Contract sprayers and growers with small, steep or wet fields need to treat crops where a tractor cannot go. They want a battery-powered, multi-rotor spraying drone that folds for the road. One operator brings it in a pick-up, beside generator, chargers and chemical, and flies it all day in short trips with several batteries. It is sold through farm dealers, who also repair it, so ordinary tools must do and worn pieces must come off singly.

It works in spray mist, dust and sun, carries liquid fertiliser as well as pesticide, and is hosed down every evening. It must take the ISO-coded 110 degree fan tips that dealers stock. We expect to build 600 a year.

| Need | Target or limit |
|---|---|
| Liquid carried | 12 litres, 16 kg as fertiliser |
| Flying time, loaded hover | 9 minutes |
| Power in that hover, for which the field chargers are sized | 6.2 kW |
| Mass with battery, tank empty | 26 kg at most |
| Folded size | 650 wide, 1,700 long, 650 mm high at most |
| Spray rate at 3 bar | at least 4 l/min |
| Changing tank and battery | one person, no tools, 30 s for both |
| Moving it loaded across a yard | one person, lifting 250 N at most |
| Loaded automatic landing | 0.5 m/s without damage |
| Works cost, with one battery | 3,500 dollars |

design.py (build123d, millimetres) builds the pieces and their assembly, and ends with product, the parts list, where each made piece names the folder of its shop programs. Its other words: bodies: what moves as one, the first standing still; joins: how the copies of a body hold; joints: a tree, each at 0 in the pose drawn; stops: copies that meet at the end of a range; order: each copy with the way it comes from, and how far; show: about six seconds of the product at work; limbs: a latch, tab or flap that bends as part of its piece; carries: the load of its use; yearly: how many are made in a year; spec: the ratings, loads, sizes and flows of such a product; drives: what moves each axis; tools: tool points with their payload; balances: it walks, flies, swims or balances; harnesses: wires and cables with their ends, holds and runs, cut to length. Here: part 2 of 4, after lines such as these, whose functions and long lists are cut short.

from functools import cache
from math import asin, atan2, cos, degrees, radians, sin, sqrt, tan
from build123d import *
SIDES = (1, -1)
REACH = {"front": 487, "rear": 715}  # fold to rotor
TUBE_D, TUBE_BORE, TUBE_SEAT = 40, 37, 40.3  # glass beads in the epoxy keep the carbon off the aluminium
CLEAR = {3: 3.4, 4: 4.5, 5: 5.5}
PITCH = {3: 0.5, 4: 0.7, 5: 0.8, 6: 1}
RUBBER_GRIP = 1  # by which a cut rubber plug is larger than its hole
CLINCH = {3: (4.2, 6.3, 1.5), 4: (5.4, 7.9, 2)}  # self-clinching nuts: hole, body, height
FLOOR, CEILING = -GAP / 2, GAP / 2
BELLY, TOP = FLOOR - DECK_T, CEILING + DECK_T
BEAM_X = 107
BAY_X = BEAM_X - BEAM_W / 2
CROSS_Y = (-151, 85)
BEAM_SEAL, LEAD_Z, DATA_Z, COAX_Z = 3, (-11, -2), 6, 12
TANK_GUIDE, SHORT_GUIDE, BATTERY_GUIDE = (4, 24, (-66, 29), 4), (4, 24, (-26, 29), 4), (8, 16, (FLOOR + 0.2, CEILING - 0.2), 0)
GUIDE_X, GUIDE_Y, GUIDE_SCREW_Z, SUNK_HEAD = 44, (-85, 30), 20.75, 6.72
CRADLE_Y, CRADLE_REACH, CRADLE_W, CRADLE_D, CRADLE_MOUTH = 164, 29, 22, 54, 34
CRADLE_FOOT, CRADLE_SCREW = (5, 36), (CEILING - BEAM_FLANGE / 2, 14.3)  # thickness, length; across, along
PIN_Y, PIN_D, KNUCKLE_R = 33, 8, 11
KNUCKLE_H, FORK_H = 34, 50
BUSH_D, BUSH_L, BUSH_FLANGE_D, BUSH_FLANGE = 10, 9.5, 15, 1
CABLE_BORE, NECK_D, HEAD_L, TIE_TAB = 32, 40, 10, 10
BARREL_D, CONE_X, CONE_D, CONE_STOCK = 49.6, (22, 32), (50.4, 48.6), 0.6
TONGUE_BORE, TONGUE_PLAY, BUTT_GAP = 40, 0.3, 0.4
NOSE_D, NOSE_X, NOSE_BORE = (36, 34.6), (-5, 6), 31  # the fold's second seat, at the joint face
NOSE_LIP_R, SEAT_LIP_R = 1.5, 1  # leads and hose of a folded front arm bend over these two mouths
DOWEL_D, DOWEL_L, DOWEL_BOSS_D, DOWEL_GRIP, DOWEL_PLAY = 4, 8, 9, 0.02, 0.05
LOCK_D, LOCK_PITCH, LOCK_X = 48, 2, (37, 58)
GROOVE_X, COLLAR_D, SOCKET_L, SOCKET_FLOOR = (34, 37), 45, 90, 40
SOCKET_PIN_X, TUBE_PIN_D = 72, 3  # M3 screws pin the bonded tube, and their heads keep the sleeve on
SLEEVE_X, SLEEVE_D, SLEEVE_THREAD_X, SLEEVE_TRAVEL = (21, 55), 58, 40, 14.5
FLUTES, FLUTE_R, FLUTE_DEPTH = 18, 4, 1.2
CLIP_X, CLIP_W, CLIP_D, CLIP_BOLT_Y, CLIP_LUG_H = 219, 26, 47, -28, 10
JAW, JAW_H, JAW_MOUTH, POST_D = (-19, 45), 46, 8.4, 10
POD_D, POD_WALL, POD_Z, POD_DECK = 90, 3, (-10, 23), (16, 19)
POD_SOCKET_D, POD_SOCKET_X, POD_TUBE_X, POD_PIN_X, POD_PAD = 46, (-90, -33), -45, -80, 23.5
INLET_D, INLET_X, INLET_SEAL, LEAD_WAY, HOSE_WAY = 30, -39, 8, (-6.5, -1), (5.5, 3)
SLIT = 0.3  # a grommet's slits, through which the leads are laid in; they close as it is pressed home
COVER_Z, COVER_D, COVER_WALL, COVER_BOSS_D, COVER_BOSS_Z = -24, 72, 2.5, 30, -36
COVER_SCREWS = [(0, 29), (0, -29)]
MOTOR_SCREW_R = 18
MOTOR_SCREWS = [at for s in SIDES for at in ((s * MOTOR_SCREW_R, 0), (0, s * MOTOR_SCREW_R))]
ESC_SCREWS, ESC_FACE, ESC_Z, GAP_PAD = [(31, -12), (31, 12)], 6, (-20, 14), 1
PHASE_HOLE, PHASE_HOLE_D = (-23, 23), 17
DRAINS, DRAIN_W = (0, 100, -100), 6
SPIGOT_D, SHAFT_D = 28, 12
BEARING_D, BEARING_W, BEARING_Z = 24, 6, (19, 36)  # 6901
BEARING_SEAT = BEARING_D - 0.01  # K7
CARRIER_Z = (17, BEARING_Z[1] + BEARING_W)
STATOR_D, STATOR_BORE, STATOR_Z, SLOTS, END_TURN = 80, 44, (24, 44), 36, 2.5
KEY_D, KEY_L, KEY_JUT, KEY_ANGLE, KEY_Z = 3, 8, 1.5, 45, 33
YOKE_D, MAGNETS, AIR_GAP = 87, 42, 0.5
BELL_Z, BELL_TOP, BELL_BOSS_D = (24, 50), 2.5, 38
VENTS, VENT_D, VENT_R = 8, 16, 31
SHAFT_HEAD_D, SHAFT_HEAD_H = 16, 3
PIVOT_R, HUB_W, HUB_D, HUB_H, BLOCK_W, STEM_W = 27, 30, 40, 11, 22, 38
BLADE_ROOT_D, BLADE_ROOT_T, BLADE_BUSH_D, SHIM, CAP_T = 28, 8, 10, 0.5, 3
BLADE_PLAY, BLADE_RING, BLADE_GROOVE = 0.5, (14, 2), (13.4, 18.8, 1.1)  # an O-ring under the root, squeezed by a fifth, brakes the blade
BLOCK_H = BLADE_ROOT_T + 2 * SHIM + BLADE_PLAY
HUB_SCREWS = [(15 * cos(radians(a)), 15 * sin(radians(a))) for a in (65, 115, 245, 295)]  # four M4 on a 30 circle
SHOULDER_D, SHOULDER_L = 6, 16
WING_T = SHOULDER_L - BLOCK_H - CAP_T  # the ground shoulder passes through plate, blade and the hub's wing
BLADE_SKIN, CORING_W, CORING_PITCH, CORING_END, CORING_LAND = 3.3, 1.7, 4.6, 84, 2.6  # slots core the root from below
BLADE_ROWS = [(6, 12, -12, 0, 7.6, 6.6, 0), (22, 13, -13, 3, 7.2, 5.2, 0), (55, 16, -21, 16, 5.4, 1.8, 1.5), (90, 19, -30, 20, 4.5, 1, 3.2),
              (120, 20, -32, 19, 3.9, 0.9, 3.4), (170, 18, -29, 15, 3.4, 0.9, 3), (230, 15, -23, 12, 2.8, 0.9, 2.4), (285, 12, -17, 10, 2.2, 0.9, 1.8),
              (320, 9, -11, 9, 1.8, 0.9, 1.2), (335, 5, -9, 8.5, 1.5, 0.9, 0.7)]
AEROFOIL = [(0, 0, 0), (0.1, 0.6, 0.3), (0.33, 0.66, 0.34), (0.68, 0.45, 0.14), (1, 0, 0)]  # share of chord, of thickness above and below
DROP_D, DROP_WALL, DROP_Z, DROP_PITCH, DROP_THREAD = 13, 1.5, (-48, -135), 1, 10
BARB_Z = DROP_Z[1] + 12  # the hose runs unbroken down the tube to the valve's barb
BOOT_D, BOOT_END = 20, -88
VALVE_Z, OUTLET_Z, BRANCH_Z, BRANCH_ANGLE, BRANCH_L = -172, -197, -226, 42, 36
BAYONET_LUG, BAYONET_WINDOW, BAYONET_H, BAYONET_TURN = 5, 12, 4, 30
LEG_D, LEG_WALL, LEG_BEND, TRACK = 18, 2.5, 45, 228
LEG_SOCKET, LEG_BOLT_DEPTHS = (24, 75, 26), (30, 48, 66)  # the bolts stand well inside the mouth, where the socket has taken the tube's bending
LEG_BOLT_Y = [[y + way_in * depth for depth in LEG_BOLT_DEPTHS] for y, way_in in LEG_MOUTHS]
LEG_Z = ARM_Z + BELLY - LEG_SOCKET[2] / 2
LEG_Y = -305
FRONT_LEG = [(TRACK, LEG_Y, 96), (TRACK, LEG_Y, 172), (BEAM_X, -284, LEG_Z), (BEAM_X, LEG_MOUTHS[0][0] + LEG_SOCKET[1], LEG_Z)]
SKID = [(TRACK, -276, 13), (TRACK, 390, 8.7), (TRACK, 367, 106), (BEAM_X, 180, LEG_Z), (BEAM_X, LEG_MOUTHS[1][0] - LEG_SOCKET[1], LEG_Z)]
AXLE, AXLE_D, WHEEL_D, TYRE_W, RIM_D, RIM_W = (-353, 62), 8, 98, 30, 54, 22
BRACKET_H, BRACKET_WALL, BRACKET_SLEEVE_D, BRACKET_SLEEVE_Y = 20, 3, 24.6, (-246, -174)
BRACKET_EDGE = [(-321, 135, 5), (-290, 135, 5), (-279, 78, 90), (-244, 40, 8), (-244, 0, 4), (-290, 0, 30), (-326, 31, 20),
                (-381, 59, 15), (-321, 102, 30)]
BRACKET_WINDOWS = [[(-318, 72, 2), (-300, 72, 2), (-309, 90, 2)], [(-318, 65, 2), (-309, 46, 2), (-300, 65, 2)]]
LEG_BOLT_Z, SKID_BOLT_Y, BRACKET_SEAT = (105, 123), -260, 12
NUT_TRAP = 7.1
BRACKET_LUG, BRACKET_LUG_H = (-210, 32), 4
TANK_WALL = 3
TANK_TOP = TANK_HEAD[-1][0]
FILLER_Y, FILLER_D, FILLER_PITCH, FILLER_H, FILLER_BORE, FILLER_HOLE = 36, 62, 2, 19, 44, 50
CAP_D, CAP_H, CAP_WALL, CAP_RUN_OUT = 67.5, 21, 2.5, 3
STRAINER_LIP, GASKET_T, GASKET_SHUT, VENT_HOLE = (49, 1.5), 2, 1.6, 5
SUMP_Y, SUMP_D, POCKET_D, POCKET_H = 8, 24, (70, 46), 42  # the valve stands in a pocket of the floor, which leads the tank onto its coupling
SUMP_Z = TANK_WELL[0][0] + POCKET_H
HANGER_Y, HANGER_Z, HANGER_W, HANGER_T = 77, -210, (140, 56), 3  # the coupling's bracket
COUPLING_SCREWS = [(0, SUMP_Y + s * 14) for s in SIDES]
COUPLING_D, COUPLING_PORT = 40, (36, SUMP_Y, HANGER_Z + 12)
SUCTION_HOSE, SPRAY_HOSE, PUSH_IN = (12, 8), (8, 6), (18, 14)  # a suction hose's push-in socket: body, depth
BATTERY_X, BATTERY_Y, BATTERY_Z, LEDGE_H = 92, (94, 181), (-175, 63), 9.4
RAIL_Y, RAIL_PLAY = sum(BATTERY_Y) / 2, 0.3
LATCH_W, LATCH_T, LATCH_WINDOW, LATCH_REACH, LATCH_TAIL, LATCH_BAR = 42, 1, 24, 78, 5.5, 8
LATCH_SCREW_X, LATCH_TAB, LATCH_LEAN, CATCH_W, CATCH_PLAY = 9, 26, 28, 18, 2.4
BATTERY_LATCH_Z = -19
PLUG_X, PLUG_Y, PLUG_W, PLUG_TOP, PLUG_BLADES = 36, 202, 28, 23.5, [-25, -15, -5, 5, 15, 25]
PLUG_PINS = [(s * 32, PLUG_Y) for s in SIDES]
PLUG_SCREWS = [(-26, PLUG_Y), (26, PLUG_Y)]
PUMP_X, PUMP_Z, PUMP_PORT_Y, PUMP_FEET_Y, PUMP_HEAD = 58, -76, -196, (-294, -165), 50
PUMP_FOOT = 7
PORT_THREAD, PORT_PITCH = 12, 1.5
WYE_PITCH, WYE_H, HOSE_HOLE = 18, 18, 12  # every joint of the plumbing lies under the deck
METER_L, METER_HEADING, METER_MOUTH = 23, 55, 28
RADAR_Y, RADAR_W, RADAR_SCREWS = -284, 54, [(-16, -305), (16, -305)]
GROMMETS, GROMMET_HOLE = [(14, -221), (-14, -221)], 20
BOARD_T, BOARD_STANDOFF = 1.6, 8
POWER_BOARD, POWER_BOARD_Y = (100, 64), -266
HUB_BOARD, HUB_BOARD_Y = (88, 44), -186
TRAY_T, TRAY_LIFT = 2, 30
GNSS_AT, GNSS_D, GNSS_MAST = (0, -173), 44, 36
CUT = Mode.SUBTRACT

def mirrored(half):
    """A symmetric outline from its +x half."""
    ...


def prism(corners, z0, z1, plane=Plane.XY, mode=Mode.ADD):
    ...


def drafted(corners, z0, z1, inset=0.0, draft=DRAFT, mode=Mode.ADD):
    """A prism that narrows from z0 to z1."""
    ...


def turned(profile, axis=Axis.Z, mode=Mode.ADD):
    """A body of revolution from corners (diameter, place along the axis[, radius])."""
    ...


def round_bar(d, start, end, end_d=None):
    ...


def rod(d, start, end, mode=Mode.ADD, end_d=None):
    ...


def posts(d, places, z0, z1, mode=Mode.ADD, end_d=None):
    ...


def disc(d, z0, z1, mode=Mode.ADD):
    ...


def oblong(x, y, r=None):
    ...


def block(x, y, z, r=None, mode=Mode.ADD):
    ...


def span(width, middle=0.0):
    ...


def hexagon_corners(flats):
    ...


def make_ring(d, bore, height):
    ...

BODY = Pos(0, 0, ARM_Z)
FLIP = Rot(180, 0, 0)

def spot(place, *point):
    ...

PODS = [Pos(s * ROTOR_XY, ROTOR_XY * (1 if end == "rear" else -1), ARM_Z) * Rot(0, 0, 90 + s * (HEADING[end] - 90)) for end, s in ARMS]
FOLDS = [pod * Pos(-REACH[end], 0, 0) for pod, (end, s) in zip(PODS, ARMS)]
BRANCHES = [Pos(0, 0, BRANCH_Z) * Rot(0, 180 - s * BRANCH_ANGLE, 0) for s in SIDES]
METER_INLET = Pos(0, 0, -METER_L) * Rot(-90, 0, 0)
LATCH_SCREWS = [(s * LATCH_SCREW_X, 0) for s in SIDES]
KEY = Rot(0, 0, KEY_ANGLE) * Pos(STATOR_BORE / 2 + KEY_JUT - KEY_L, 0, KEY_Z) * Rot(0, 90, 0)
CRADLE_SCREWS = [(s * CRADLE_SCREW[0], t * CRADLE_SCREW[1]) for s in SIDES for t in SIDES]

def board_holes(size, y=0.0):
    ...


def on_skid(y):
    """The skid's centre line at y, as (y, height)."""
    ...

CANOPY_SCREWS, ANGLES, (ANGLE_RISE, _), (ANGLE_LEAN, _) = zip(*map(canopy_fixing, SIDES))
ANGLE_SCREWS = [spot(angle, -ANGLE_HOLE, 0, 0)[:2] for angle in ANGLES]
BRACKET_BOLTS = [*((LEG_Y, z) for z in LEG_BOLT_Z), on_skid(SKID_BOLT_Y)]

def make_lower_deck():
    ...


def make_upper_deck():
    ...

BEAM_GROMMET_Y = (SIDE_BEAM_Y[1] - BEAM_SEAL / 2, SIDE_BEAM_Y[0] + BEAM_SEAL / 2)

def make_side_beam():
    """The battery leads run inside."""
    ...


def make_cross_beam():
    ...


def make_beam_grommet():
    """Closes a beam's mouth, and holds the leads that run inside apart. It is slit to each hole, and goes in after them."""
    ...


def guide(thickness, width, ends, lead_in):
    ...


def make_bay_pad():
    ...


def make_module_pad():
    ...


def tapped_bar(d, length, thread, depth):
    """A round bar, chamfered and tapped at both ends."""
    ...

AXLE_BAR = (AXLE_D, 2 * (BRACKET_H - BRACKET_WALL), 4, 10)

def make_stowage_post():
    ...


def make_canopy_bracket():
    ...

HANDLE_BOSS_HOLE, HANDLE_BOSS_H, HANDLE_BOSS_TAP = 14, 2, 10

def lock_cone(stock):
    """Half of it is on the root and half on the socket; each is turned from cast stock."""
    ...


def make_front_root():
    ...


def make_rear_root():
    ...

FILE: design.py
def socket_casting(stock=0.0):
    """The moving half of a fold: it lies in the root's tongue and completes its cone."""
    shoulder = CONE_X[1] + 0.5
    with BuildPart() as socket:
        turned([(0, BUTT_GAP), (BARREL_D, BUTT_GAP), *lock_cone(stock), (LOCK_D + 2 * stock, shoulder),
                (LOCK_D + 2 * stock, LOCK_X[1] - 1.5), (COLLAR_D, LOCK_X[1]), (COLLAR_D, SOCKET_L), (0, SOCKET_L)], Axis.X)
        block((0, shoulder), (-PIN_Y, 0), span(SLEEVE_D), mode=CUT)
        rod(TONGUE_BORE - 2 * TONGUE_PLAY, (BUTT_GAP, 0, 0), (shoulder, 0, 0))
        prism([(BUTT_GAP, 16.5), (18, 16.5), (18, 23), (9, PIN_Y + 6), (BUTT_GAP, PIN_Y)], *span(KNUCKLE_H))
        posts(2 * KNUCKLE_R, [(0, PIN_Y)], *span(KNUCKLE_H))
        rod(CABLE_BORE, (0, 0, 0), (SOCKET_FLOOR, 0, 0), CUT)
        rod(TUBE_SEAT - 2 * stock, (SOCKET_FLOOR, 0, 0), (SOCKET_L, 0, 0), CUT)
    return socket.part


def make_arm_socket():
    with BuildPart() as socket:
        add(socket_casting())
        turned(oblong((COLLAR_D, SLEEVE_D), GROOVE_X), Axis.X, CUT)  # O-ring groove and thread relief
        rod(TUBE_SEAT, (SOCKET_L - 0.5, 0, 0), (SOCKET_L, 0, 0), CUT, TUBE_SEAT + 1)
        rod(NOSE_D[0], (0, 0, 0), (NOSE_X[1], 0, 0), CUT)
        posts(BUSH_D, [(0, PIN_Y)], *span(KNUCKLE_H), CUT)
        for s in SIDES:
            posts(BUSH_D, [(0, PIN_Y)], s * (KNUCKLE_H / 2 - 1), s * KNUCKLE_H / 2, CUT, BUSH_D + 2)
        posts(TUBE_PIN_D, [(SOCKET_PIN_X, 0)], FLOOR, CEILING, CUT)
    return socket.part


SPIGOT_OUTSIDE = [(NOSE_D[1], NOSE_X[0]), (NOSE_D[0], 0), (NOSE_D[0] + 0.04, 0.3), (NOSE_D[0] + 0.04, NOSE_X[1] - 0.5), (NOSE_D[0] - 0.6, NOSE_X[1])]
SPIGOT_INSIDE = [(NOSE_BORE, NOSE_X[0], NOSE_LIP_R), (NOSE_BORE, NOSE_X[1])]


def make_fold_spigot():
    """Pressed into the socket. Its nose seats in the root, 30 from the sleeve's cone; the two share the arm's bending with the hinge pin."""
    with BuildPart() as spigot:
        turned([*SPIGOT_OUTSIDE, *reversed(SPIGOT_INSIDE)])
    return spigot.part


SLEEVE_OUTSIDE = [(SLEEVE_D - 3, SLEEVE_X[0]), (SLEEVE_D, SLEEVE_X[0] + 1.5), (SLEEVE_D, SLEEVE_X[1] - 12), (SLEEVE_D - 6.5, SLEEVE_X[1])]
SLEEVE_INSIDE = [(CONE_D[0] + 1, SLEEVE_X[0]), *zip(CONE_D, CONE_X), (CONE_D[1], SLEEVE_THREAD_X)]


def sleeve_section():
    with BuildSketch() as fluted:
        Circle(SLEEVE_D / 2)
        with PolarLocations(SLEEVE_D / 2 + FLUTE_R - FLUTE_DEPTH, FLUTES):
            Circle(FLUTE_R, mode=CUT)
    return fluted.sketch


def make_lock_sleeve():
    """Thread, cone and O-ring run in silicone grease; the O-ring, squeezed by a tenth, drags 0.4 N m."""
    with BuildPart() as sleeve:
        turned([*SLEEVE_OUTSIDE, (LOCK_D, SLEEVE_X[1]), (LOCK_D, SLEEVE_THREAD_X), *reversed(SLEEVE_INSIDE)])
        extrude(sleeve_section(), SLEEVE_X[1], mode=Mode.INTERSECT)
    return sleeve.part


def make_arm_clip():
    """A slit band on the front arm; its jaw snaps on the stowage post."""
    x, y = JAW
    with BuildPart() as clip:
        rod(CLIP_D, (-CLIP_W / 2, 0, 0), (CLIP_W / 2, 0, 0))
        block(span(14), (CLIP_BOLT_Y - 6, -TUBE_D / 2), span(CLIP_LUG_H), 3)
        for s in SIDES:
            drafted([(-12, 13), (-7, 13), (-7, 24), (x + 4, y - 6), (x - 1, y - 6), (-12, 23)], 0, s * JAW_H / 2)
            posts(POST_D + 7, [JAW], 0, s * JAW_H / 2, end_d=POST_D + 6.2)
        posts(POST_D, [JAW], *span(JAW_H), CUT)
        prism([(x + u, y + v) for u, v in mirrored([(JAW_MOUTH / 2, 0), (JAW_MOUTH / 2, 3.5), (10, 9)])], *span(JAW_H), mode=CUT)
        rod(TUBE_D, (-CLIP_W, 0, 0), (CLIP_W, 0, 0), CUT)
        block(span(CLIP_W), (CLIP_BOLT_Y - 6, 0), span(2), mode=CUT)
        posts(CLEAR[4], [(0, CLIP_BOLT_Y)], *span(CLIP_LUG_H), CUT)
    return clip.part


def cradle_moulding():
    """A folded rear arm snaps in between two fingers. x stands off the side beam; the bore flares, as the arm lies aslant."""
    x, mouth, (sole, length) = CRADLE_REACH, CRADLE_MOUTH / 2, CRADLE_FOOT
    with BuildPart() as cradle:
        posts(CRADLE_D, [(x, 0)], 0, CRADLE_W / 2, end_d=CRADLE_D - 0.3)
        drafted(oblong((0, sole), (18, CEILING - 0.3)), 0, length / 2, draft=0.6)
        drafted([(1, 18.6), (12.5, 17.5), (15, 21.5), (1, 23)], 0, CRADLE_W / 2, draft=0.7)  # strut
        drafted([(x + 8, mouth - 2), (x + 22, mouth + 3.4), (x + 20, mouth + 7.5), (x + 8, mouth + 6)], 0, CRADLE_W / 2, draft=0.7)  # lead-in
        mirror(about=Plane.XZ)
        posts(TUBE_D + 0.3, [(x, 0)], 0, CRADLE_W / 2, CUT, TUBE_D + 2.5)
        drafted([(x + u, v) for v, u in mirrored([(mouth, 0), (mouth, 11), (mouth + 8, 31)])], 0, CRADLE_W / 2, draft=-0.7, mode=CUT)
        mirror(about=Plane.XY)
    return cradle.part


def make_arm_cradle():
    with BuildPart() as cradle:
        add(cradle_moulding())
        for at in CRADLE_SCREWS:
            rod(CLEAR[3], (0, *at), (CRADLE_FOOT[0], *at), CUT)
    return cradle.part


def arm_tube(end):
    with BuildPart() as tube:
        turned(oblong((TUBE_BORE, TUBE_D), (SOCKET_FLOOR, REACH[end] + POD_TUBE_X)), Axis.X)
        posts(TUBE_PIN_D + 0.3, [(x, 0) for x in (SOCKET_PIN_X, REACH[end] + POD_PIN_X)], FLOOR, CEILING, CUT)
    return tube.part


# ================================================================ pods and motors
POD_LEAD_IN = round_bar(TUBE_SEAT + 1.2, (POD_SOCKET_X[0], 0, 0), (POD_SOCKET_X[0] + 2.5, 0, 0), TUBE_SEAT - 1.3)


def pod_casting(stock=0.0):
    inside, (mouth, heel) = POD_D - 2 * POD_WALL, POD_SOCKET_X
    with BuildPart() as pod:
        disc(POD_D, *POD_Z)
        disc(inside, POD_Z[0], POD_DECK[0], CUT)
        rod(POD_SOCKET_D, (mouth, 0, 0), (heel, 0, 0))
        prism([(heel, -23), (heel, 23), (-37, 23), (-43, 8), (-43, -8), (-37, -23)], 0, POD_DECK[0])  # ties the socket to the deck
        disc(inside, POD_DECK[1] + stock, POD_Z[1] + 1, CUT)
        posts(8, COVER_SCREWS, COVER_Z + COVER_WALL, POD_DECK[0])
        posts(8, [(POD_PIN_X, 0)], -POD_PAD, POD_PAD)
        rod(TUBE_SEAT - 2 * stock, (mouth, 0, 0), (POD_TUBE_X, 0, 0), CUT)
        add(POD_LEAD_IN, mode=CUT)
        rod(INLET_D, (POD_TUBE_X, 0, 0), (heel, 0, 0), CUT)
        disc(SPIGOT_D - 2 * stock, POD_DECK[0], POD_Z[1], CUT)
        posts(PHASE_HOLE_D, [PHASE_HOLE], POD_DECK[0], POD_Z[1], CUT)
    return pod.part


def make_motor_pod():
    with BuildPart() as pod:
        add(pod_casting())
        posts(CLEAR[4], MOTOR_SCREWS, *POD_DECK, CUT)
        posts(CLEAR[3], ESC_SCREWS, *POD_DECK, CUT)
        for angle in DRAINS:  # the deck drains through its rim
            prism(oblong((0, POD_D), span(DRAIN_W)), POD_DECK[1], POD_Z[1], Plane.XY.rotated((0, 0, angle)), CUT)
        posts(TUBE_PIN_D, [(POD_PIN_X, 0)], FLOOR, CEILING, CUT)
        posts(4, COVER_SCREWS, COVER_Z, COVER_Z + COVER_WALL + 9, CUT)  # M4
        posts(4 - PITCH[4], COVER_SCREWS, COVER_Z, COVER_Z + COVER_WALL + 12, CUT)
    return pod.part


POD_WAYS = {LEAD_WAY: 10.4, HOSE_WAY: 7.8}


def make_pod_grommet():
    """Grips the motor's leads and the hose, and keeps spray out of the arm. It is slit to each hole, and goes in after them."""
    with BuildPart() as grommet:
        disc(INLET_D + RUBBER_GRIP, 0, INLET_SEAL)
        for (x, y), d in POD_WAYS.items():
            posts(d, [(x, y)], 0, INLET_SEAL, CUT)
            block(span(SLIT, x), (y, INLET_D), (0, INLET_SEAL), mode=CUT)
    return grommet.part


COVER_OUTSIDE = [(POD_D, POD_Z[0]), (POD_D - 0.2, POD_Z[0] - 2), (COVER_D, COVER_Z, 4), (COVER_BOSS_D, COVER_Z, 1), (COVER_BOSS_D - 1, COVER_BOSS_Z, 3)]


def make_pod_cover():
    w = COVER_WALL
    with BuildPart() as cover:
        turned([*COVER_OUTSIDE, (BOOT_D, COVER_BOSS_Z),
                (BOOT_D, COVER_BOSS_Z + w), (COVER_BOSS_D - 0.8 - 2 * w, COVER_BOSS_Z + w), (COVER_BOSS_D - 2 * w, COVER_Z + w, 2), (COVER_D - w, COVER_Z + w, 2),
                (POD_D - 0.2 - 2 * w, POD_Z[0] - 1.2), (POD_D - 2 * w, POD_Z[0])])
        rod(POD_SOCKET_D + 0.6, (POD_SOCKET_X[0], 0, 0), (POD_SOCKET_X[1] + 0.3, 0, 0), CUT)
        block((POD_SOCKET_X[0], POD_SOCKET_X[1] + 0.3), span(20), (COVER_Z, 0), mode=CUT)
        posts(CLEAR[4], COVER_SCREWS, COVER_Z, COVER_Z + w, CUT)
    return cover.part


CARRIER_FLANGE_D, CARRIER_BORE, CARRIER_TAP = 48, 21, 9
CARRIER_SPIGOT = [(SPIGOT_D - 1, CARRIER_Z[0]), (SPIGOT_D - 0.04, CARRIER_Z[0] + 0.5), (SPIGOT_D - 0.04, POD_DECK[1])]


def make_stator_carrier():
    seat, (low, high) = STATOR_BORE - 0.04, CARRIER_Z
    with BuildPart() as carrier:
        turned([(BEARING_SEAT, low + 0.3), (BEARING_SEAT + 0.6, low), *CARRIER_SPIGOT, (CARRIER_FLANGE_D, POD_DECK[1]),
                (CARRIER_FLANGE_D, STATOR_Z[0]), (seat, STATOR_Z[0]), (seat, high - 0.5), (seat - 1, high), (BEARING_SEAT + 0.6, high), (BEARING_SEAT, high - 0.3),
                (BEARING_SEAT, BEARING_Z[1]), (CARRIER_BORE, BEARING_Z[1]), (CARRIER_BORE, BEARING_Z[0] + BEARING_W), (BEARING_SEAT, BEARING_Z[0] + BEARING_W)])
        posts(4, MOTOR_SCREWS, POD_DECK[1], POD_DECK[1] + CARRIER_TAP, CUT)  # M4
        posts(4 - PITCH[4], MOTOR_SCREWS, POD_DECK[1], high, CUT)
        rod(KEY_D - DOWEL_GRIP, spot(KEY, 0, 0, -6), spot(KEY, 0, 0, KEY_L), CUT)
    return carrier.part


BELL_OUTSIDE = [(POD_D, BELL_Z[0]), (POD_D, BELL_Z[1] - 2), (POD_D - 4, BELL_Z[1])]
BELL_SKIRT, BELL_NOSE_D = YOKE_D + 0.06, 15.5
BELL_SEAT = [(BELL_SKIRT + 0.8, BELL_Z[0]), (BELL_SKIRT, BELL_Z[0] + 0.8), (BELL_SKIRT, STATOR_Z[1])]


def make_motor_bell():
    ceiling = BELL_Z[1] - BELL_TOP
    with BuildPart() as bell:
        turned([*BELL_OUTSIDE, (SHAFT_D, BELL_Z[1]), (SHAFT_D, CARRIER_Z[1]), (BELL_NOSE_D, CARRIER_Z[1]), (BELL_NOSE_D, STATOR_Z[1]), (BELL_BOSS_D, STATOR_Z[1]),
                (BELL_BOSS_D, ceiling), (YOKE_D - 2, ceiling), (YOKE_D - 2, STATOR_Z[1]), *reversed(BELL_SEAT)])
        with BuildSketch(Plane.XY.offset(ceiling)):
            with PolarLocations(VENT_R, VENTS):
                Circle(VENT_D / 2)
        extrude(amount=BELL_TOP, mode=CUT)
        posts(4, HUB_SCREWS, STATOR_Z[1], BELL_Z[1], CUT)  # M4
    return bell.part


# The shaft's screw clamps washer, inner rings, spacer and bell against the head, so no fit carries lift and the balls bear none of the clamping.
SHAFT_END, SHAFT_TAP, JOURNAL_D = BEARING_Z[0] + 0.5, 12.5, SHAFT_D - 0.01  # g6
BEARING_SPACER = (15, SHAFT_D + 0.1, BEARING_Z[1] - BEARING_Z[0] - BEARING_W)
MOTOR_SHAFT = [(SHAFT_D - 1, SHAFT_END), (JOURNAL_D, SHAFT_END + 0.5), (JOURNAL_D, CARRIER_Z[1]), (SHAFT_D + 0.03, CARRIER_Z[1] + 0.5), (SHAFT_D + 0.03, BELL_Z[1]),
               (SHAFT_HEAD_D - 0.04, BELL_Z[1]), (SHAFT_HEAD_D - 0.04, BELL_Z[1] + SHAFT_HEAD_H - 0.5),
               (SHAFT_HEAD_D - 1, BELL_Z[1] + SHAFT_HEAD_H)]  # pressed into the bell; its head centres the hub


def make_motor_shaft():
    with BuildPart() as shaft:
        turned([(0, SHAFT_END), *MOTOR_SHAFT, (0, MOTOR_SHAFT[-1][1])])
        disc(5, SHAFT_END, SHAFT_END + SHAFT_TAP, CUT)  # M5
        disc(5 - PITCH[5], SHAFT_END, SHAFT_END + SHAFT_TAP + 3, CUT)
    return shaft.part


def make_bearing_spacer():
    return make_ring(*BEARING_SPACER)


def make_stator():
    with BuildPart() as stator:
        with BuildSketch(Plane.XY.offset(STATOR_Z[0])):
            Circle(STATOR_D / 2)
            Circle(STATOR_BORE / 2, mode=CUT)
            with PolarLocations(STATOR_D / 2, SLOTS):
                Rectangle(4, 1.6, mode=CUT)
            with PolarLocations(STATOR_BORE / 2, 1, KEY_ANGLE):  # keyway
                Rectangle(2 * KEY_JUT + 0.6, KEY_D + 0.1, mode=CUT)
        extrude(amount=STATOR_Z[1] - STATOR_Z[0])
        with BuildSketch(Plane.XY.offset(STATOR_Z[0] - END_TURN)):  # a coil on each tooth
            with PolarLocations(32.5, SLOTS, 180 / SLOTS):
                Rectangle(10, 4.2)
        extrude(amount=STATOR_Z[1] - STATOR_Z[0] + 2 * END_TURN)
    return stator.part


def make_magnet_ring():
    with BuildPart() as ring:
        with BuildSketch(Plane.XY.offset(STATOR_Z[0])):
            Circle(YOKE_D / 2)
            Circle(STATOR_D / 2 + AIR_GAP, mode=CUT)
            with PolarLocations(STATOR_D / 2 + AIR_GAP, MAGNETS):
                Rectangle(3.2, 1, mode=CUT)
        extrude(amount=STATOR_Z[1] - STATOR_Z[0])
    return ring.part


ESC_D = POD_D - 2 * POD_WALL - 2 * GAP_PAD


def make_speed_controller():
    """It hangs on two bosses, clear of the motor's deck, and sheds its heat through a gap pad into the pod's wall, in the rotor's wash."""
    low, high = ESC_Z
    with BuildPart() as esc:
        turned([(0, low), (ESC_D - 14, low), (ESC_D, POD_Z[0] - 1), (ESC_D, high), (0, high)])
        block((-POD_D, ESC_FACE), span(POD_D), ESC_Z, mode=CUT)
        block((0, MOTOR_SCREW_R + 5), span(10), ESC_Z, 4, CUT)
        posts(7, ESC_SCREWS, high, POD_DECK[0])
        posts(3, ESC_SCREWS, POD_DECK[0] - 7, POD_DECK[0], CUT)
    return esc.part


def make_gap_pad():
    with BuildPart() as pad:
        turned(oblong((ESC_D, ESC_D + 2 * GAP_PAD), (POD_Z[0], ESC_Z[1])))
        block((-POD_D, ESC_FACE + 4), span(POD_D), POD_Z, mode=CUT)
    return pad.part

# ================================================================ rotors
def hub_plan():
    with BuildSketch() as plan:
        SlotCenterToCenter(2 * PIVOT_R, HUB_W)
        Circle(HUB_D / 2)
        fillet([v for v in plan.vertices() if abs(abs(v.Y) - HUB_W / 2) < 0.01 and abs(v.X) < HUB_D / 2], 8)
    return plan.sketch


def make_rotor_hub():
    with BuildPart() as hub:
        extrude(hub_plan(), HUB_H + BLOCK_H)
        for s in SIDES:
            block((s * BLOCK_W / 2, s * 2 * PIVOT_R), span(HUB_D), (HUB_H, HUB_H + BLOCK_H), mode=CUT)
            block((s * STEM_W / 2, s * 2 * PIVOT_R), span(HUB_D), (0, HUB_H - WING_T), mode=CUT)  # room for the pivot's nut
        disc(SHAFT_HEAD_D, 0, HUB_H + BLOCK_H, CUT)
        posts(CLEAR[4], HUB_SCREWS, 0, HUB_H + BLOCK_H, CUT)
        posts(SHOULDER_D, [(s * PIVOT_R, 0) for s in SIDES], 0, HUB_H, CUT)
    return hub.part


def make_hub_plate():
    with BuildPart() as plate:
        extrude(hub_plan(), CAP_T)
        posts(CLEAR[4], HUB_SCREWS, 0, CAP_T, CUT)
        posts(SHOULDER_D + 0.05, [(s * PIVOT_R, 0) for s in SIDES], 0, CAP_T, CUT)
    return plate.part


def blade_section(x, lead, trail, pitch, thick, edge, camber):
    def point(share, lift):
        y = lead + (trail - lead) * share
        return Vector(x, y, y * tan(radians(pitch)) + camber * (4 * share * (1 - share) - 0.5) + lift - 0.16 * (thick - edge))

    upper = [point(share, edge / 2 + above * (thick - edge)) for share, above, _ in AEROFOIL]
    lower = [point(share, -edge / 2 - below * (thick - edge)) for share, _, below in AEROFOIL]
    skin = lambda points: Edge.make_spline(points, parameters=[0, 0.2, 0.45, 0.74, 1])
    return Face(Wire([skin(upper), Edge.make_line(upper[-1], lower[-1]), skin(lower), Edge.make_line(lower[0], upper[0])]))


@cache
def blade_form():
    """The root's full thickness runs out into the aerofoil."""
    with BuildPart() as wing:
        loft([blade_section(*row) for row in BLADE_ROWS])
        for s in SIDES:
            posts(BLADE_ROOT_D, [(0, 0)], 0, s * BLADE_ROOT_T / 2, end_d=BLADE_ROOT_D - 0.3)
    return wing.part


def blade_coring():
    """The slots run along the load, and leave a land round the bush and at the rim."""
    with BuildPart() as fins:
        for y in (k * CORING_PITCH for k in range(-2, 3)):
            boss, rim = (sqrt(max(r ** 2 - y ** 2, 0)) for r in (BLADE_BUSH_D / 2 + CORING_LAND, BLADE_ROOT_D / 2 - CORING_LAND))
            for ends in ((-rim, -boss), (boss, CORING_END)) if boss else ((-rim, CORING_END),):
                drafted(oblong(ends, span(CORING_W, y), 0.8), -BLADE_ROOT_T, BLADE_ROOT_T / 2 + 2, draft=1)
        add(Pos(0, 0, -BLADE_SKIN) * blade_form(), mode=Mode.INTERSECT)
    return fins.part


def make_blade_ccw():
    (inner, outer, depth), sole = BLADE_GROOVE, -BLADE_ROOT_T / 2
    with BuildPart() as wing:
        add(blade_form())
        add(blade_coring(), mode=CUT)
        turned([(inner, sole), (inner + 0.2, sole + depth), (outer - 0.2, sole + depth), (outer, sole)], mode=CUT)
        disc(BLADE_BUSH_D - 0.05, *span(BLADE_ROOT_T), CUT)
    return wing.part


def make_blade_cw():
    with BuildPart() as wing:
        add(make_blade_ccw().mirror(Plane.XZ))
    return wing.part


# ================================================================ spray drops
def make_drop_boot():
    """The tube begins below the cover, so the boot's neck gives way to a knock."""
    seat = COVER_BOSS_Z + COVER_WALL
    with BuildPart() as boot:
        turned([(DROP_D + 3, seat + 4), (BOOT_D + 4, seat + 4), (BOOT_D + 4, seat), (BOOT_D, seat), (BOOT_D, COVER_BOSS_Z), (BOOT_D + 2, COVER_BOSS_Z),  # the bead snaps under the cover
                (BOOT_D - 0.2, COVER_BOSS_Z - 4), (DROP_D + 3, BOOT_END), (DROP_D, BOOT_END), (DROP_D, DROP_Z[0]), (DROP_D - 1.5, DROP_Z[0])])
    return boot.part


def make_drop_tube():
    with BuildPart() as tube:
        turned(oblong((DROP_D - 2 * DROP_WALL, DROP_D), DROP_Z))
    return tube.part


COLLAR_BAYONET, CAP_BAYONET = Pos(0, 0, OUTLET_Z - 9) * Rot(0, 0, BAYONET_TURN), Pos(0, 0, -8)


def bayonet(place, width, across, mode=Mode.ADD):
    """The two lugs of a quarter-turn joint, or the windows that they lie in."""
    prism(oblong(span(width), span(across)), 0, BAYONET_H, Plane(place), mode)


def make_nozzle_valve():
    """Its wing nut swivels, so it screws on the drop tube without twisting the hose."""
    end = DROP_Z[1]
    with BuildPart() as valve:
        turned([(0, end), (DROP_D, end), (DROP_D, end + 12), (20, end + 12), (20, end + 8), (17, end + 7), (17, end), (19, end - 1), (19, end - 11), (16, end - 13),
                (16, OUTLET_Z - 10), (0, OUTLET_Z - 10)])
        block(span(27), span(8), (end - 6, end - 2), 3)  # wings of the tube nut
        rod(20, (0, 0, VALVE_Z), (0, -16, VALVE_Z))
        rod(28, (0, -14, VALVE_Z), (0, -32, VALVE_Z), end_d=26)  # the diaphragm's cap
        rod(15, (0, -32, VALVE_Z), (0, -41, VALVE_Z))
        rod(5, (0, -38, VALVE_Z), (0, -41, VALVE_Z), CUT)
        turned([(0, end), (6.2, end), (6.2, BARB_Z - 5), (7, BARB_Z - 5), (5.8, BARB_Z), (0, BARB_Z)])
        bayonet(COLLAR_BAYONET, BAYONET_LUG, 22)
        disc(4, end - 2, BARB_Z, CUT)
        disc(6, OUTLET_Z - 10, end - 2, CUT)
    return valve.part


def make_twin_outlet():
    with BuildPart() as outlet:
        turned([(16, OUTLET_Z), (24, OUTLET_Z), (24, OUTLET_Z - 17), (15, OUTLET_Z - 21), (15, BRANCH_Z - 6), (0, BRANCH_Z - 6), (0, OUTLET_Z - 10), (16, OUTLET_Z - 10)])
        for s, branch in zip(SIDES, BRANCHES):
            block((s * 11, s * 17), span(4), (OUTLET_Z - 17, OUTLET_Z))
            rod(13, spot(branch, 0, 0, 0), spot(branch, 0, 0, BRANCH_L))
            bayonet(branch * Pos(0, 0, BRANCH_L) * CAP_BAYONET, BAYONET_LUG, 24)
        bayonet(COLLAR_BAYONET, BAYONET_WINDOW, 26, CUT)
        disc(6, BRANCH_Z - 3, OUTLET_Z, CUT)
        for branch in BRANCHES:
            rod(5, spot(branch, 0, 0, 0), spot(branch, 0, 0, BRANCH_L), CUT)
    return outlet.part


def make_nozzle_cap():
    """A quarter-turn cap; z = 0 is the end of the outlet, and the spray leaves along +z."""
    with BuildPart() as cap:
        turned([(0, -12), (28, -12), (28, 5, 3), (22, 10), (0, 10)])
        prism(mirrored([(20, -12, 1), (20, 2, 3), (10, 8)]), -2, 2, Plane.XZ)
        disc(13, -12, 2, CUT)
        disc(9, 0, 10, CUT)
        bayonet(CAP_BAYONET, BAYONET_WINDOW, 30, CUT)
    return cap.part


def make_fan_tip():
    with BuildPart() as tip:
        turned([(4, 0), (13, 0), (13, 2), (9, 2), (9, 13, 2.5), (1, 13), (1, 9), (4, 8)])
        block(span(10), span(1.2), (11, 13), mode=CUT)
    return tip.part


# ================================================================ landing gear
def handed(path, side):
    return [(side * x, y, z) for x, y, z in path]


def bent_tube(path, side, bolt_y, cross_bolts):
    with BuildPart() as tube:
        with BuildLine() as line:
            FilletPolyline(*handed(path, side), radius=LEG_BEND)
        with BuildSketch(Plane(line.wire() @ 0, z_dir=line.wire() % 0)):
            Circle(LEG_D / 2)
            Circle(LEG_D / 2 - LEG_WALL, mode=CUT)
        sweep(path=line.wire())
        posts(CLEAR[5], [(side * BEAM_X, y) for y in bolt_y], *span(LEG_D + 2, LEG_Z), CUT)
        for y, z in cross_bolts:
            rod(CLEAR[4], (side * TRACK - LEG_D, y, z), (side * TRACK + LEG_D, y, z), CUT)
    return tube.part


def make_left_leg():
    return bent_tube(FRONT_LEG, 1, LEG_BOLT_Y[0], BRACKET_BOLTS[:2])


def make_right_leg():
    return bent_tube(FRONT_LEG, -1, LEG_BOLT_Y[0], BRACKET_BOLTS[:2])


def make_left_skid():
    return bent_tube(SKID, 1, LEG_BOLT_Y[1], BRACKET_BOLTS[2:])


def make_right_skid():
    return bent_tube(SKID, -1, LEG_BOLT_Y[1], BRACKET_BOLTS[2:])


LEG_SOCKET_EDGE = mirrored([(LEG_SOCKET[0] / 2, -LEG_SOCKET[2] / 2, 7), (LEG_SOCKET[0] / 2, LEG_SOCKET[2] / 2, 1)])
LEG_SOCKET_BORE, LEG_SOCKET_SLIT = LEG_D + 0.2, 3


def make_leg_socket():
    """Slit along one side: its three bolts pin the leg and draw the socket tight on it. y = 0 is its mouth."""
    width, length, height = LEG_SOCKET
    with BuildPart() as socket:
        prism(LEG_SOCKET_EDGE, -length, 0, Plane.XZ)
        rod(LEG_SOCKET_BORE, (0, 0, 0), (0, length, 0), CUT)
        block((0, width), (0, length), span(LEG_SOCKET_SLIT), mode=CUT)
        posts(CLEAR[5], [(0, y) for y in LEG_BOLT_DEPTHS], *span(height), CUT)
    return socket.part


@cache
def bracket_half():
    """Two halves clamp leg and skid and form the wheel's fork. x runs aft, y is up, z = 0 is their joint."""
    inside = BRACKET_H - BRACKET_WALL
    with BuildPart() as half:
        drafted(BRACKET_EDGE, 0, BRACKET_H)
        fillet(half.faces().sort_by(Axis.Z)[-1].edges(), 2.5)
        rod(BRACKET_SLEEVE_D, *((*on_skid(y), 0) for y in BRACKET_SLEEVE_Y))
        split(bisect_by=Plane.XY)
        drafted(oblong(span(16, BRACKET_LUG[0]), (18, BRACKET_LUG[1] + 7), 6), 0, BRACKET_LUG_H)
        drafted(BRACKET_EDGE, 0, inside, BRACKET_WALL, mode=CUT)
        drafted(oblong(span(2.2, SKID[0][1] + 4), (2, 66)), inside, 0, draft=0.7)  # rib under the skid's end
        for height, ends in zip(LEG_BOLT_Z, ((-321, -286), (-319, -289.5))):  # ribs under the leg
            drafted(oblong(ends, span(2.2, height)), inside, 0, draft=0.7)
        posts(WHEEL_D + 6, [AXLE], 0, inside, CUT, WHEEL_D + 5)
        posts(14.6, BRACKET_BOLTS, inside, LEG_D / 2 - 1, end_d=14)
        rod(LEG_D, (LEG_Y, FRONT_LEG[0][2], 0), (LEG_Y, FRONT_LEG[1][2], 0), CUT)
        rod(LEG_D, (*on_skid(SKID[0][1]), 0), (*on_skid(0), 0), CUT)
        posts(CLEAR[4], [AXLE, BRACKET_LUG, *BRACKET_BOLTS], 0, BRACKET_H, CUT)
        for window in BRACKET_WINDOWS:
            prism(window, inside, BRACKET_H, mode=CUT)
    return half.part


def make_left_bracket_half():
    with BuildPart() as half:
        add(bracket_half())
        posts(10, BRACKET_BOLTS, BRACKET_SEAT, BRACKET_H, CUT, 10.4)
    return half.part


def make_right_bracket_half():
    """Hexagon pockets keep the lock nuts from turning."""
    with BuildPart() as half:
        add(bracket_half().mirror(Plane.XY))
        for x, y in BRACKET_BOLTS:
            drafted([(x + u, y + v) for u, v in hexagon_corners(NUT_TRAP)], -BRACKET_SEAT, -BRACKET_H, draft=-1, mode=CUT)
    return half.part


RIM = [(RIM_D - 0.4, RIM_W / 2), (RIM_D, 1)]  # the tyre is bonded to it


def make_wheel_hub():
    nave = BRACKET_H - BRACKET_WALL - 0.4
    side = [(AXLE_D + 0.52, nave), (13.4, nave), (14.2, 1.5, 1), (RIM_D - 5, 1.5, 1), (RIM_D - 4.6, RIM_W / 2), *RIM]
    with BuildPart() as hub:
        turned([(AXLE_D + 0.2, 0), *side, *((d, -z, *r) for d, z, *r in reversed(side))])
    return hub.part


def make_tyre():
    side = [*reversed(RIM), (RIM_D + 6, TYRE_W / 2, 4), (WHEEL_D, TYRE_W / 2, 13.5)]
    with BuildPart() as tyre:
        turned([*side, *((d, -z, *r) for d, z, *r in reversed(side))])
    return tyre.part


def make_wheel_axle():
    return tapped_bar(*AXLE_BAR)


# ================================================================ boards
def bare_board(size):
    with BuildPart() as board:
        block(span(size[0]), span(size[1]), (0, BOARD_T), 3)
        posts(3.2, board_holes(size), 0, BOARD_T, CUT)
    return board.part


def make_power_board():
    return bare_board(POWER_BOARD)


def make_hub_board():
    return bare_board(HUB_BOARD)


# ================================================================ bought units
def make_battery():
    """Its grooves run on the frame's guides, which take its shaking; the contacts take none."""
    (front, back), (bottom, top), (reach, width, *_) = BATTERY_Y, BATTERY_Z, BATTERY_GUIDE
    plug_back, catch, groove = PLUG_Y + PLUG_W / 2 - 1, BATTERY_LATCH_Z + LATCH_REACH - CATCH_PLAY, width / 2 + RAIL_PLAY
    with BuildPart() as pack:
        block(span(2 * BATTERY_X), BATTERY_Y, BATTERY_Z, 10)
        chamfer(pack.edges().group_by(Axis.Z)[-1] + pack.edges().group_by(Axis.Z)[0], 8)
        block(span(2 * BAY_X + 1.5), span(40, RAIL_Y), (TOP, TOP + LEDGE_H), 3)  # ledges
        prism(mirrored([(BATTERY_X - 1, bottom + 10), (BAY_X - 5, bottom + 30), (BAY_X - 5, TOP)]), *span(36, -RAIL_Y), Plane.XZ)  # rails
        for s in SIDES:
            prism([(RAIL_Y + u, z) for u, z in mirrored([(groove + 6, bottom), (groove, bottom + 50), (groove, TOP)])], s * (BAY_X - reach - RAIL_PLAY), s * BAY_X, Plane.YZ, CUT)
        block(span(2 * PLUG_X + 6), (back - 14, plug_back), (PLUG_TOP, catch), 4)  # plug
        prism([(plug_back, catch - 24), (plug_back + 7, catch - 4), (plug_back + 7, catch), (plug_back, catch)], *span(CATCH_W), Plane.YZ)  # the latch's catch
        prism(mirrored([(52, top - 1), (46, top + 30, 8)]), *span(20, -RAIL_Y), Plane.XZ)  # handle
        prism(mirrored([(42, top), (38, top + 21, 4)]), *span(20, -RAIL_Y), Plane.XZ, CUT)
        for x in PLUG_BLADES:
            prism([(x + u, PLUG_TOP + v) for u, v in mirrored([(2.5, 0), (1.05, 3), (1.05, 15)])], *span(17, -PLUG_Y), Plane.XZ, CUT)
        posts(5.1, PLUG_PINS, PLUG_TOP, PLUG_TOP + 22, CUT)
    return pack.part


SOCKET_TAPS = [[(x, PLUG_Y + PLUG_W / 2 - depth, BATTERY_LATCH_Z) for depth in (0, 8)] for x, _ in LATCH_SCREWS]


def make_battery_socket():
    """Blades and guide pins stand on a carrier that floats 1.5 each way in the housing; it is drawn centred"""
    with BuildPart() as socket:
        block(span(2 * PLUG_X), span(PLUG_W, PLUG_Y), (FLOOR, PLUG_TOP - 1), 3)
        for x in PLUG_BLADES:
            prism([(PLUG_Y + u, PLUG_TOP + v) for u, v in mirrored([(7, -1), (7, 11), (4, 14)])], *span(2, x), Plane.YZ)
        posts(5, PLUG_PINS, PLUG_TOP - 1, PLUG_TOP + 16)
        posts(5, PLUG_PINS, PLUG_TOP + 16, PLUG_TOP + 21, end_d=1.5)
        posts(4, PLUG_SCREWS, FLOOR, FLOOR + 10, CUT)
        for ends in SOCKET_TAPS:
            rod(3, *ends, CUT)
    return socket.part


def make_pump():
    """The origin is the middle of the head, between inlet and outlet."""
    feet, deck = [(0, y - PUMP_PORT_Y) for y in PUMP_FEET_Y], BELLY - PUMP_Z
    with BuildPart() as pump:
        prism(oblong(span(PUMP_HEAD + 2), span(PUMP_HEAD), 8), -22, 30, Plane.XZ)
        rod(46, (0, -30, 0), (0, -84, 0))
        rod(46, (0, -84, 0), (0, -89, 0), end_d=38)
        for x, z in oblong(span(38), span(36)):
            rod(7, (x, 22, z), (x, 25, z))
        for (_, foot), strap in zip(feet, (-82, 20)):  # a hanger at each end, with a rubber mount
            block(span(24), span(4, strap), (15, deck - 2))
            block(span(12), (strap, foot), (deck - 5, deck - 2))
        posts(13, feet, deck - PUMP_FOOT, deck)
        posts(CLEAR[4], feet, deck - PUMP_FOOT, deck, CUT)
        for s in SIDES:
            disc(PORT_THREAD, s * PUMP_HEAD / 2, s * (PUMP_HEAD / 2 - 10), CUT)
        disc(7, *span(PUMP_HEAD), CUT)
    return pump.part


def make_wye_fitting():
    mouths = [(0, y) for y in span(WYE_PITCH)]
    with BuildPart() as wye:
        turned([(0, -8), (PORT_THREAD, -8), (PORT_THREAD, 0), (16, 0), (16, 2), (0, 2)])
        block(span(12), span(WYE_PITCH), (1.5, 10))
        posts(13, mouths, 1.5, WYE_H)
        posts(SPRAY_HOSE[0], mouths, 6, WYE_H, CUT)
        rod(5, (*mouths[0], 5.5), (*mouths[1], 5.5), CUT)
        disc(7, -8, 6, CUT)
    return wye.part


def make_flow_meter():
    along = lambda reach: spot(METER_INLET, 0, 0, reach)
    with BuildPart() as meter:
        turned([(0, 8), (PORT_THREAD, 8), (PORT_THREAD, 0), (17, 0), (17, -10), (0, -10)])
        rod(28, (-12, 0, -17), (12, 0, -17))  # turbine housing
        rod(PUSH_IN[0], along(0), along(METER_MOUTH))
        disc(7, -METER_L - 3, 8, CUT)
        rod(SUCTION_HOSE[1], along(0), along(METER_MOUTH), CUT)
        rod(SUCTION_HOSE[0] + 0.2, along(METER_MOUTH - PUSH_IN[1]), along(METER_MOUTH), CUT)
    return meter.part


PROBE_D, PROBE_L, VALVE_H = 16, 38, 26


def make_tank_valve():
    """Self-closing probe with a filter inside, and a socket for the pick-up hose; z = 0 is the roof of the tank's pocket."""
    hose, bore = SUCTION_HOSE
    with BuildPart() as valve:
        turned([(bore, -PROBE_L), (PROBE_D - 4, -PROBE_L), (PROBE_D, 4 - PROBE_L), (PROBE_D, -3), (34, -3), (34, 0), (SUMP_D, 0), (SUMP_D, TANK_WALL), (PUSH_IN[0], VALVE_H),
                (hose, VALVE_H), (hose, VALVE_H - PUSH_IN[1]), (bore, VALVE_H - PUSH_IN[1])])
    return valve.part


def make_pick_up_hose():
    """Hangs from the valve to just above the floor, in the middle of the tank."""
    (hose, bore), reach = SUCTION_HOSE, 50
    with BuildPart() as tube:
        with BuildLine(Plane.YZ) as line:
            Line((0, VALVE_H - PUSH_IN[1]), (0, VALVE_H + 2))
            CenterArc((-reach / 2, VALVE_H + 2), reach / 2, 0, 180)
            Line((-reach, VALVE_H + 2), (-reach, TANK_WALL + 3 - POCKET_H))
        with BuildSketch(Plane.XY.offset(VALVE_H - PUSH_IN[1])):
            Circle(hose / 2)
            Circle(bore / 2, mode=CUT)
        sweep(path=line.wire())
    return tube.part


def make_tank_coupling():
    x, y, z = COUPLING_PORT
    top = SUMP_Z - 9
    with BuildPart() as coupling:
        posts(COUPLING_D, [(0, SUMP_Y)], HANGER_Z, top)
        rod(PUSH_IN[0], (-x, y, z), (x, y, z))
        rod(SUCTION_HOSE[1], (-x, y, z), (x, y, z), CUT)
        for s in SIDES:
            rod(SUCTION_HOSE[0] + 0.2, (s * (x - PUSH_IN[1]), y, z), (s * x, y, z), CUT)
        posts(PROBE_D + 0.1, [(0, SUMP_Y)], z - 5, top, CUT)
        posts(PROBE_D + 0.1, [(0, SUMP_Y)], top - 12, top, CUT, COUPLING_D - 2)  # funnel
        posts(4, COUPLING_SCREWS, HANGER_Z, HANGER_Z + 10, CUT)
    return coupling.part


def make_strainer():
    with BuildPart() as basket:
        turned([(0, -50), (37, -50), (FILLER_BORE - 0.4, 0), (STRAINER_LIP[0], 0), STRAINER_LIP, (FILLER_BORE - 3, STRAINER_LIP[1]), (35, -49), (0, -49)])
        posts(8, oblong(span(16), span(16)), -50, -49, CUT)  # mesh windows
    return basket.part


def make_radar():
    with BuildPart() as radar:
        block(span(RADAR_W), span(RADAR_W, RADAR_Y), (BELLY - 44, BELLY), 6)
        block(span(RADAR_W + 8), span(RADAR_W + 8, RADAR_Y), (BELLY - 42, BELLY - 26), 8)
        posts(4, RADAR_SCREWS, BELLY - 10, BELLY, CUT)
    return radar.part


def make_module(size):
    with BuildPart() as case:
        block(span(size[0]), span(size[1]), (0, size[2]), 3)
        chamfer(case.edges().group_by(Axis.Z)[-1], 1)
    return case.part


def make_gnss():
    with BuildPart() as gnss:
        turned([(3, 0), (16, 0), (16, 4), (8, 6), (8, GNSS_MAST), (GNSS_D, GNSS_MAST), (GNSS_D, GNSS_MAST + 12, 5), (0, GNSS_MAST + 12), (0, 7), (3, 7)])
    return gnss.part


def make_aerial():
    with BuildPart() as aerial:
        turned([(0, -8), (6, -8), (6, 0), (11, 0), (11, 14), (7, 52, 3), (0, 52)])
    return aerial.part


# ================================================================ standard parts
BUTTON_HEAD = {3: (5.7, 1.65, 2), 4: (7.6, 2.2, 2.5), 5: (9.5, 2.75, 3)}  # ISO 7380: diameter, height, key
LOCK_NUT = {4: (7, 3.2, 5), 5: (8, 4.7, 6.2), 6: (10, 5.2, 7)}  # ISO 10511: flats, hexagon, height
# ISO 7379, by its shoulder: thread and its length, neck and its length, head and its height, key
SHOULDER_SCREW = {6: (5, 9.5, 3.9, 2.4, 10, 4.5, 3), 8: (6, 11, 4.6, 2.5, 13, 5.5, 4)}
HINGE_WASHER = (12, 6.4, 1.6)  # ISO 7089


def hexagon(flats, z0, z1, mode=Mode.ADD):
    prism(hexagon_corners(flats), z0, z1, mode=mode)


@cache
def make_screw(d, length):
    head, height, key = BUTTON_HEAD[d]
    with BuildPart() as screw:
        turned([(0, -length), (0.76 * d, -length), (d, 0.12 * d - length), (d, 0), (head, 0), (head, 0.2 * height), (0.78 * head, 0.72 * height), (0.45 * head, height), (0, height)])
        hexagon(key, 0.4 * height, height, CUT)
    return screw.part


@cache
def make_sunk_screw(length):
    with BuildPart() as screw:  # ISO 10642, M3
        turned([(0, -length), (2.4, -length), (3, 0.3 - length), (3, (3 - SUNK_HEAD) / 2), (SUNK_HEAD, 0), (0, 0)])
        hexagon(2, -1.3, 0, CUT)
    return screw.part


def make_cap_screw(length):
    with BuildPart() as screw:  # ISO 4762, M5
        turned([(0, -length), (3.8, -length), (5, 0.6 - length), (5, 0), (8.5, 0), (8.5, 4.5), (7.7, 5), (0, 5)])
        hexagon(4, 2.25, 5, CUT)
    return screw.part


def make_dowel(d, length):
    with BuildPart() as pin:  # ISO 2338
        disc(d, 0, length)
        chamfer(pin.edges().filter_by(GeomType.CIRCLE), 0.1 * d)
    return pin.part


@cache
def make_clinch_nut(d):
    shank, body, height = CLINCH[d]
    with BuildPart() as nut:
        turned([(d, -0.9), (shank, -0.9), (shank, 0), (body, 0), (body, height), (d, height)])
    return nut.part


@cache
def make_lock_nut(d):
    flats, body, height = LOCK_NUT[d]
    with BuildPart() as nut:
        hexagon(flats, 0, body)
        posts(0.94 * flats, [(0, 0)], body, height, end_d=0.8 * flats)
        disc(d, 0, height, CUT)
    return nut.part


def make_thin_nut():
    with BuildPart() as nut:
        hexagon(10, 0, 3.2)
        disc(6, 0, 3.2, CUT)
    return nut.part


def make_shoulder_screw(d, length):
    m, thread_l, neck, neck_l, head, head_h, key = SHOULDER_SCREW[d]
    ground, top = d - 0.03, length + head_h
    with BuildPart() as screw:
        turned([(0, -thread_l), (m - 1, -thread_l), (m, 0.5 - thread_l), (m, -neck_l), (neck, -neck_l), (neck, 0), (ground, 0), (ground, length),
                (head, length), (head, top - 0.4), (head - 0.8, top), (0, top)])
        hexagon(key, top - 0.8 * key, top, CUT)
    return screw.part


def make_standoff():
    with BuildPart() as standoff:
        hexagon(5.5, 0, TRAY_LIFT)
        disc(3, 0, 8, CUT)
        disc(3, TRAY_LIFT - 8, TRAY_LIFT, CUT)
    return standoff.part


def make_handle_boss():
    with BuildPart() as boss:
        turned([(0, -11), (HANDLE_BOSS_HOLE - 1, -11), (HANDLE_BOSS_HOLE, -TANK_WALL), (HANDLE_BOSS_HOLE, 0), (26, 0), (26, HANDLE_BOSS_H), (0, HANDLE_BOSS_H)])
        disc(5, HANDLE_BOSS_H - HANDLE_BOSS_TAP, HANDLE_BOSS_H, CUT)
    return boss.part


def make_relief_valve():
    """The duckbill lets air in as the tank empties; the umbrella lets pressure out."""
    with BuildPart() as valve:
        turned([(2.4, -8), (3.4, -8), (VENT_HOLE + 1.4, -1), (VENT_HOLE + 1.4, 0), (VENT_HOLE, 0), (VENT_HOLE, CAP_WALL), (15, CAP_WALL), (15, CAP_WALL + 0.4),
                (6, CAP_WALL + 1.4), (2.4, CAP_WALL + 1.4)])
    return valve.part


def make_bush():
    with BuildPart() as bush:
        turned([(PIN_D, BUSH_FLANGE - BUSH_L), (BUSH_D - 0.6, BUSH_FLANGE - BUSH_L), (BUSH_D, BUSH_FLANGE - BUSH_L + 0.5), (BUSH_D, 0), (BUSH_FLANGE_D, 0),
                (BUSH_FLANGE_D, BUSH_FLANGE), (PIN_D, BUSH_FLANGE)])
    return bush.part


def make_o_ring(bore, cord):
    with BuildPart() as ring:
        Torus((bore + cord) / 2, cord / 2)
    return ring.part


def make_grommet(hole, bore, d):
    panel, flange = 3, 2
    with BuildPart() as grommet:
        disc(d, 0, flange)
        disc(d, -panel - flange, -panel)
        fillet(grommet.edges(), 0.4 * flange)
        disc(hole, -panel, 0)
        disc(bore, -panel - flange, flange, CUT)
        fillet(grommet.edges().filter_by(GeomType.CIRCLE).filter_by(lambda e: abs(e.radius - bore / 2) < 0.01), 0.2 * flange)
    return grommet.part


def from_above(places, z, frame=BODY):
    return [frame * Pos(x, y, z) for x, y in places]


def from_below(places, z, frame=BODY):
    return [frame * Pos(x, y, z) * FLIP for x, y in places]


if __name__ == "__main__":
    along_arm = Rot(0, 90, 0)
    side_beam, cross_beam, bay_pad, module_pad, post = make_side_beam(), make_cross_beam(), make_bay_pad(), make_module_pad(), make_stowage_post()
    front_root, rear_root, socket, sleeve, pin, bush = make_front_root(), make_rear_root(), make_arm_socket(), make_lock_sleeve(), make_shoulder_screw(PIN_D, FORK_H), make_bush()
    front_tube, rear_tube, clip, o_ring, cradle, grommet = arm_tube("front"), arm_tube("rear"), make_arm_clip(), make_o_ring(COLLAR_D, 2), make_arm_cradle(), make_grommet(GROMMET_HOLE, 15, 25)
    pod, pod_cover, carrier, bell, shaft = make_motor_pod(), make_pod_cover(), make_stator_carrier(), make_motor_bell(), make_motor_shaft()
    stator, magnets, esc, beam_grommet = make_stator(), make_magnet_ring(), make_speed_controller(), make_beam_grommet()
    outer_ring, inner_ring, shaft_washer = make_ring(BEARING_D, 15.9, BEARING_W), make_ring(15.8, SHAFT_D, BEARING_W), make_ring(15, 5.3, 1)
    hub, hub_plate, blade_ccw, blade_cw, shoulder_screw = make_rotor_hub(), make_hub_plate(), make_blade_ccw(), make_blade_cw(), make_shoulder_screw(SHOULDER_D, SHOULDER_L)
    ptfe_washer, blade_ring, bearing_spacer, pivot_washer = make_ring(27, 6.2, SHIM), make_o_ring(*BLADE_RING), make_bearing_spacer(), make_ring(10, 5.3, 1)
    boot, drop_tube, valve, outlet, nozzle_cap, tip = make_drop_boot(), make_drop_tube(), make_nozzle_valve(), make_twin_outlet(), make_nozzle_cap(), make_fan_tip()
    leg_socket, left_half, right_half = make_leg_socket(), make_left_bracket_half(), make_right_bracket_half()
    wheel_hub, tyre, axle, angle = make_wheel_hub(), make_tyre(), make_wheel_axle(), make_canopy_bracket()
    pump, wye, meter, aerial, thin_nut = make_pump(), make_wye_fitting(), make_flow_meter(), make_aerial(), make_thin_nut()
    short_standoff, long_standoff, handle_boss = make_ring(CLINCH[3][0], 3, BOARD_STANDOFF), make_standoff(), make_handle_boss()
    tube_pins = [p for fold, end in zip(FOLDS, PODS) for turn in (Rot(), FLIP)
                   for p in (fold * turn * Pos(SOCKET_PIN_X, 0, COLLAR_D / 2), end * turn * Pos(POD_PIN_X, 0, POD_PAD))]
    clip_bolts = [fold * Pos(CLIP_X, s * CLIP_BOLT_Y, 0) for fold, s in zip(FOLDS, SIDES)]

    canopy_screws = from_below(ANGLE_SCREWS, BELLY) + [BODY * p for p in CANOPY_SCREWS]
    gap_pad, pod_grommet, hose_grommet, handle_z = make_gap_pad(), make_pod_grommet(), make_grommet(HOSE_HOLE, SPRAY_HOSE[0], 16), TANK_TOP + HANDLE_BOSS_H
    tank_guide, battery_guide, spigot, leg_bolt = guide(*TANK_GUIDE), guide(*BATTERY_GUIDE), make_fold_spigot(), make_cap_screw(35)
    dowel, key, blade_bush = make_dowel(DOWEL_D, DOWEL_L), make_dowel(KEY_D, KEY_L), make_ring(BLADE_BUSH_D, SHOULDER_D, BLADE_ROOT_T)
    guide_screws = lambda guides, thickness: [p * Pos(thickness, 0, z) * along_arm for p in guides for z in span(2 * GUIDE_SCREW_Z)]
    blade_z = SHIM + BLADE_PLAY + BLADE_ROOT_T / 2

    assembly = Compound(children=[
        BODY * Pos(0, 0, BELLY) * make_lower_deck(),  # Lower deck-1
        BODY * Pos(0, 0, CEILING) * make_upper_deck(),  # Upper deck-1
        *[BODY * Pos(s * BEAM_X, 0, 0) * side_beam for s in SIDES],  # Side beam
        *[BODY * Pos(s * BEAM_X, y + BEAM_SEAL / 2, 0) * Rot(90, 0, 0) * beam_grommet for y in BEAM_GROMMET_Y for s in SIDES],  # Beam grommet
        *[BODY * Pos(0, y, 0) * Rot(0, 0, 90) * cross_beam for y in CROSS_Y],  # Cross beam
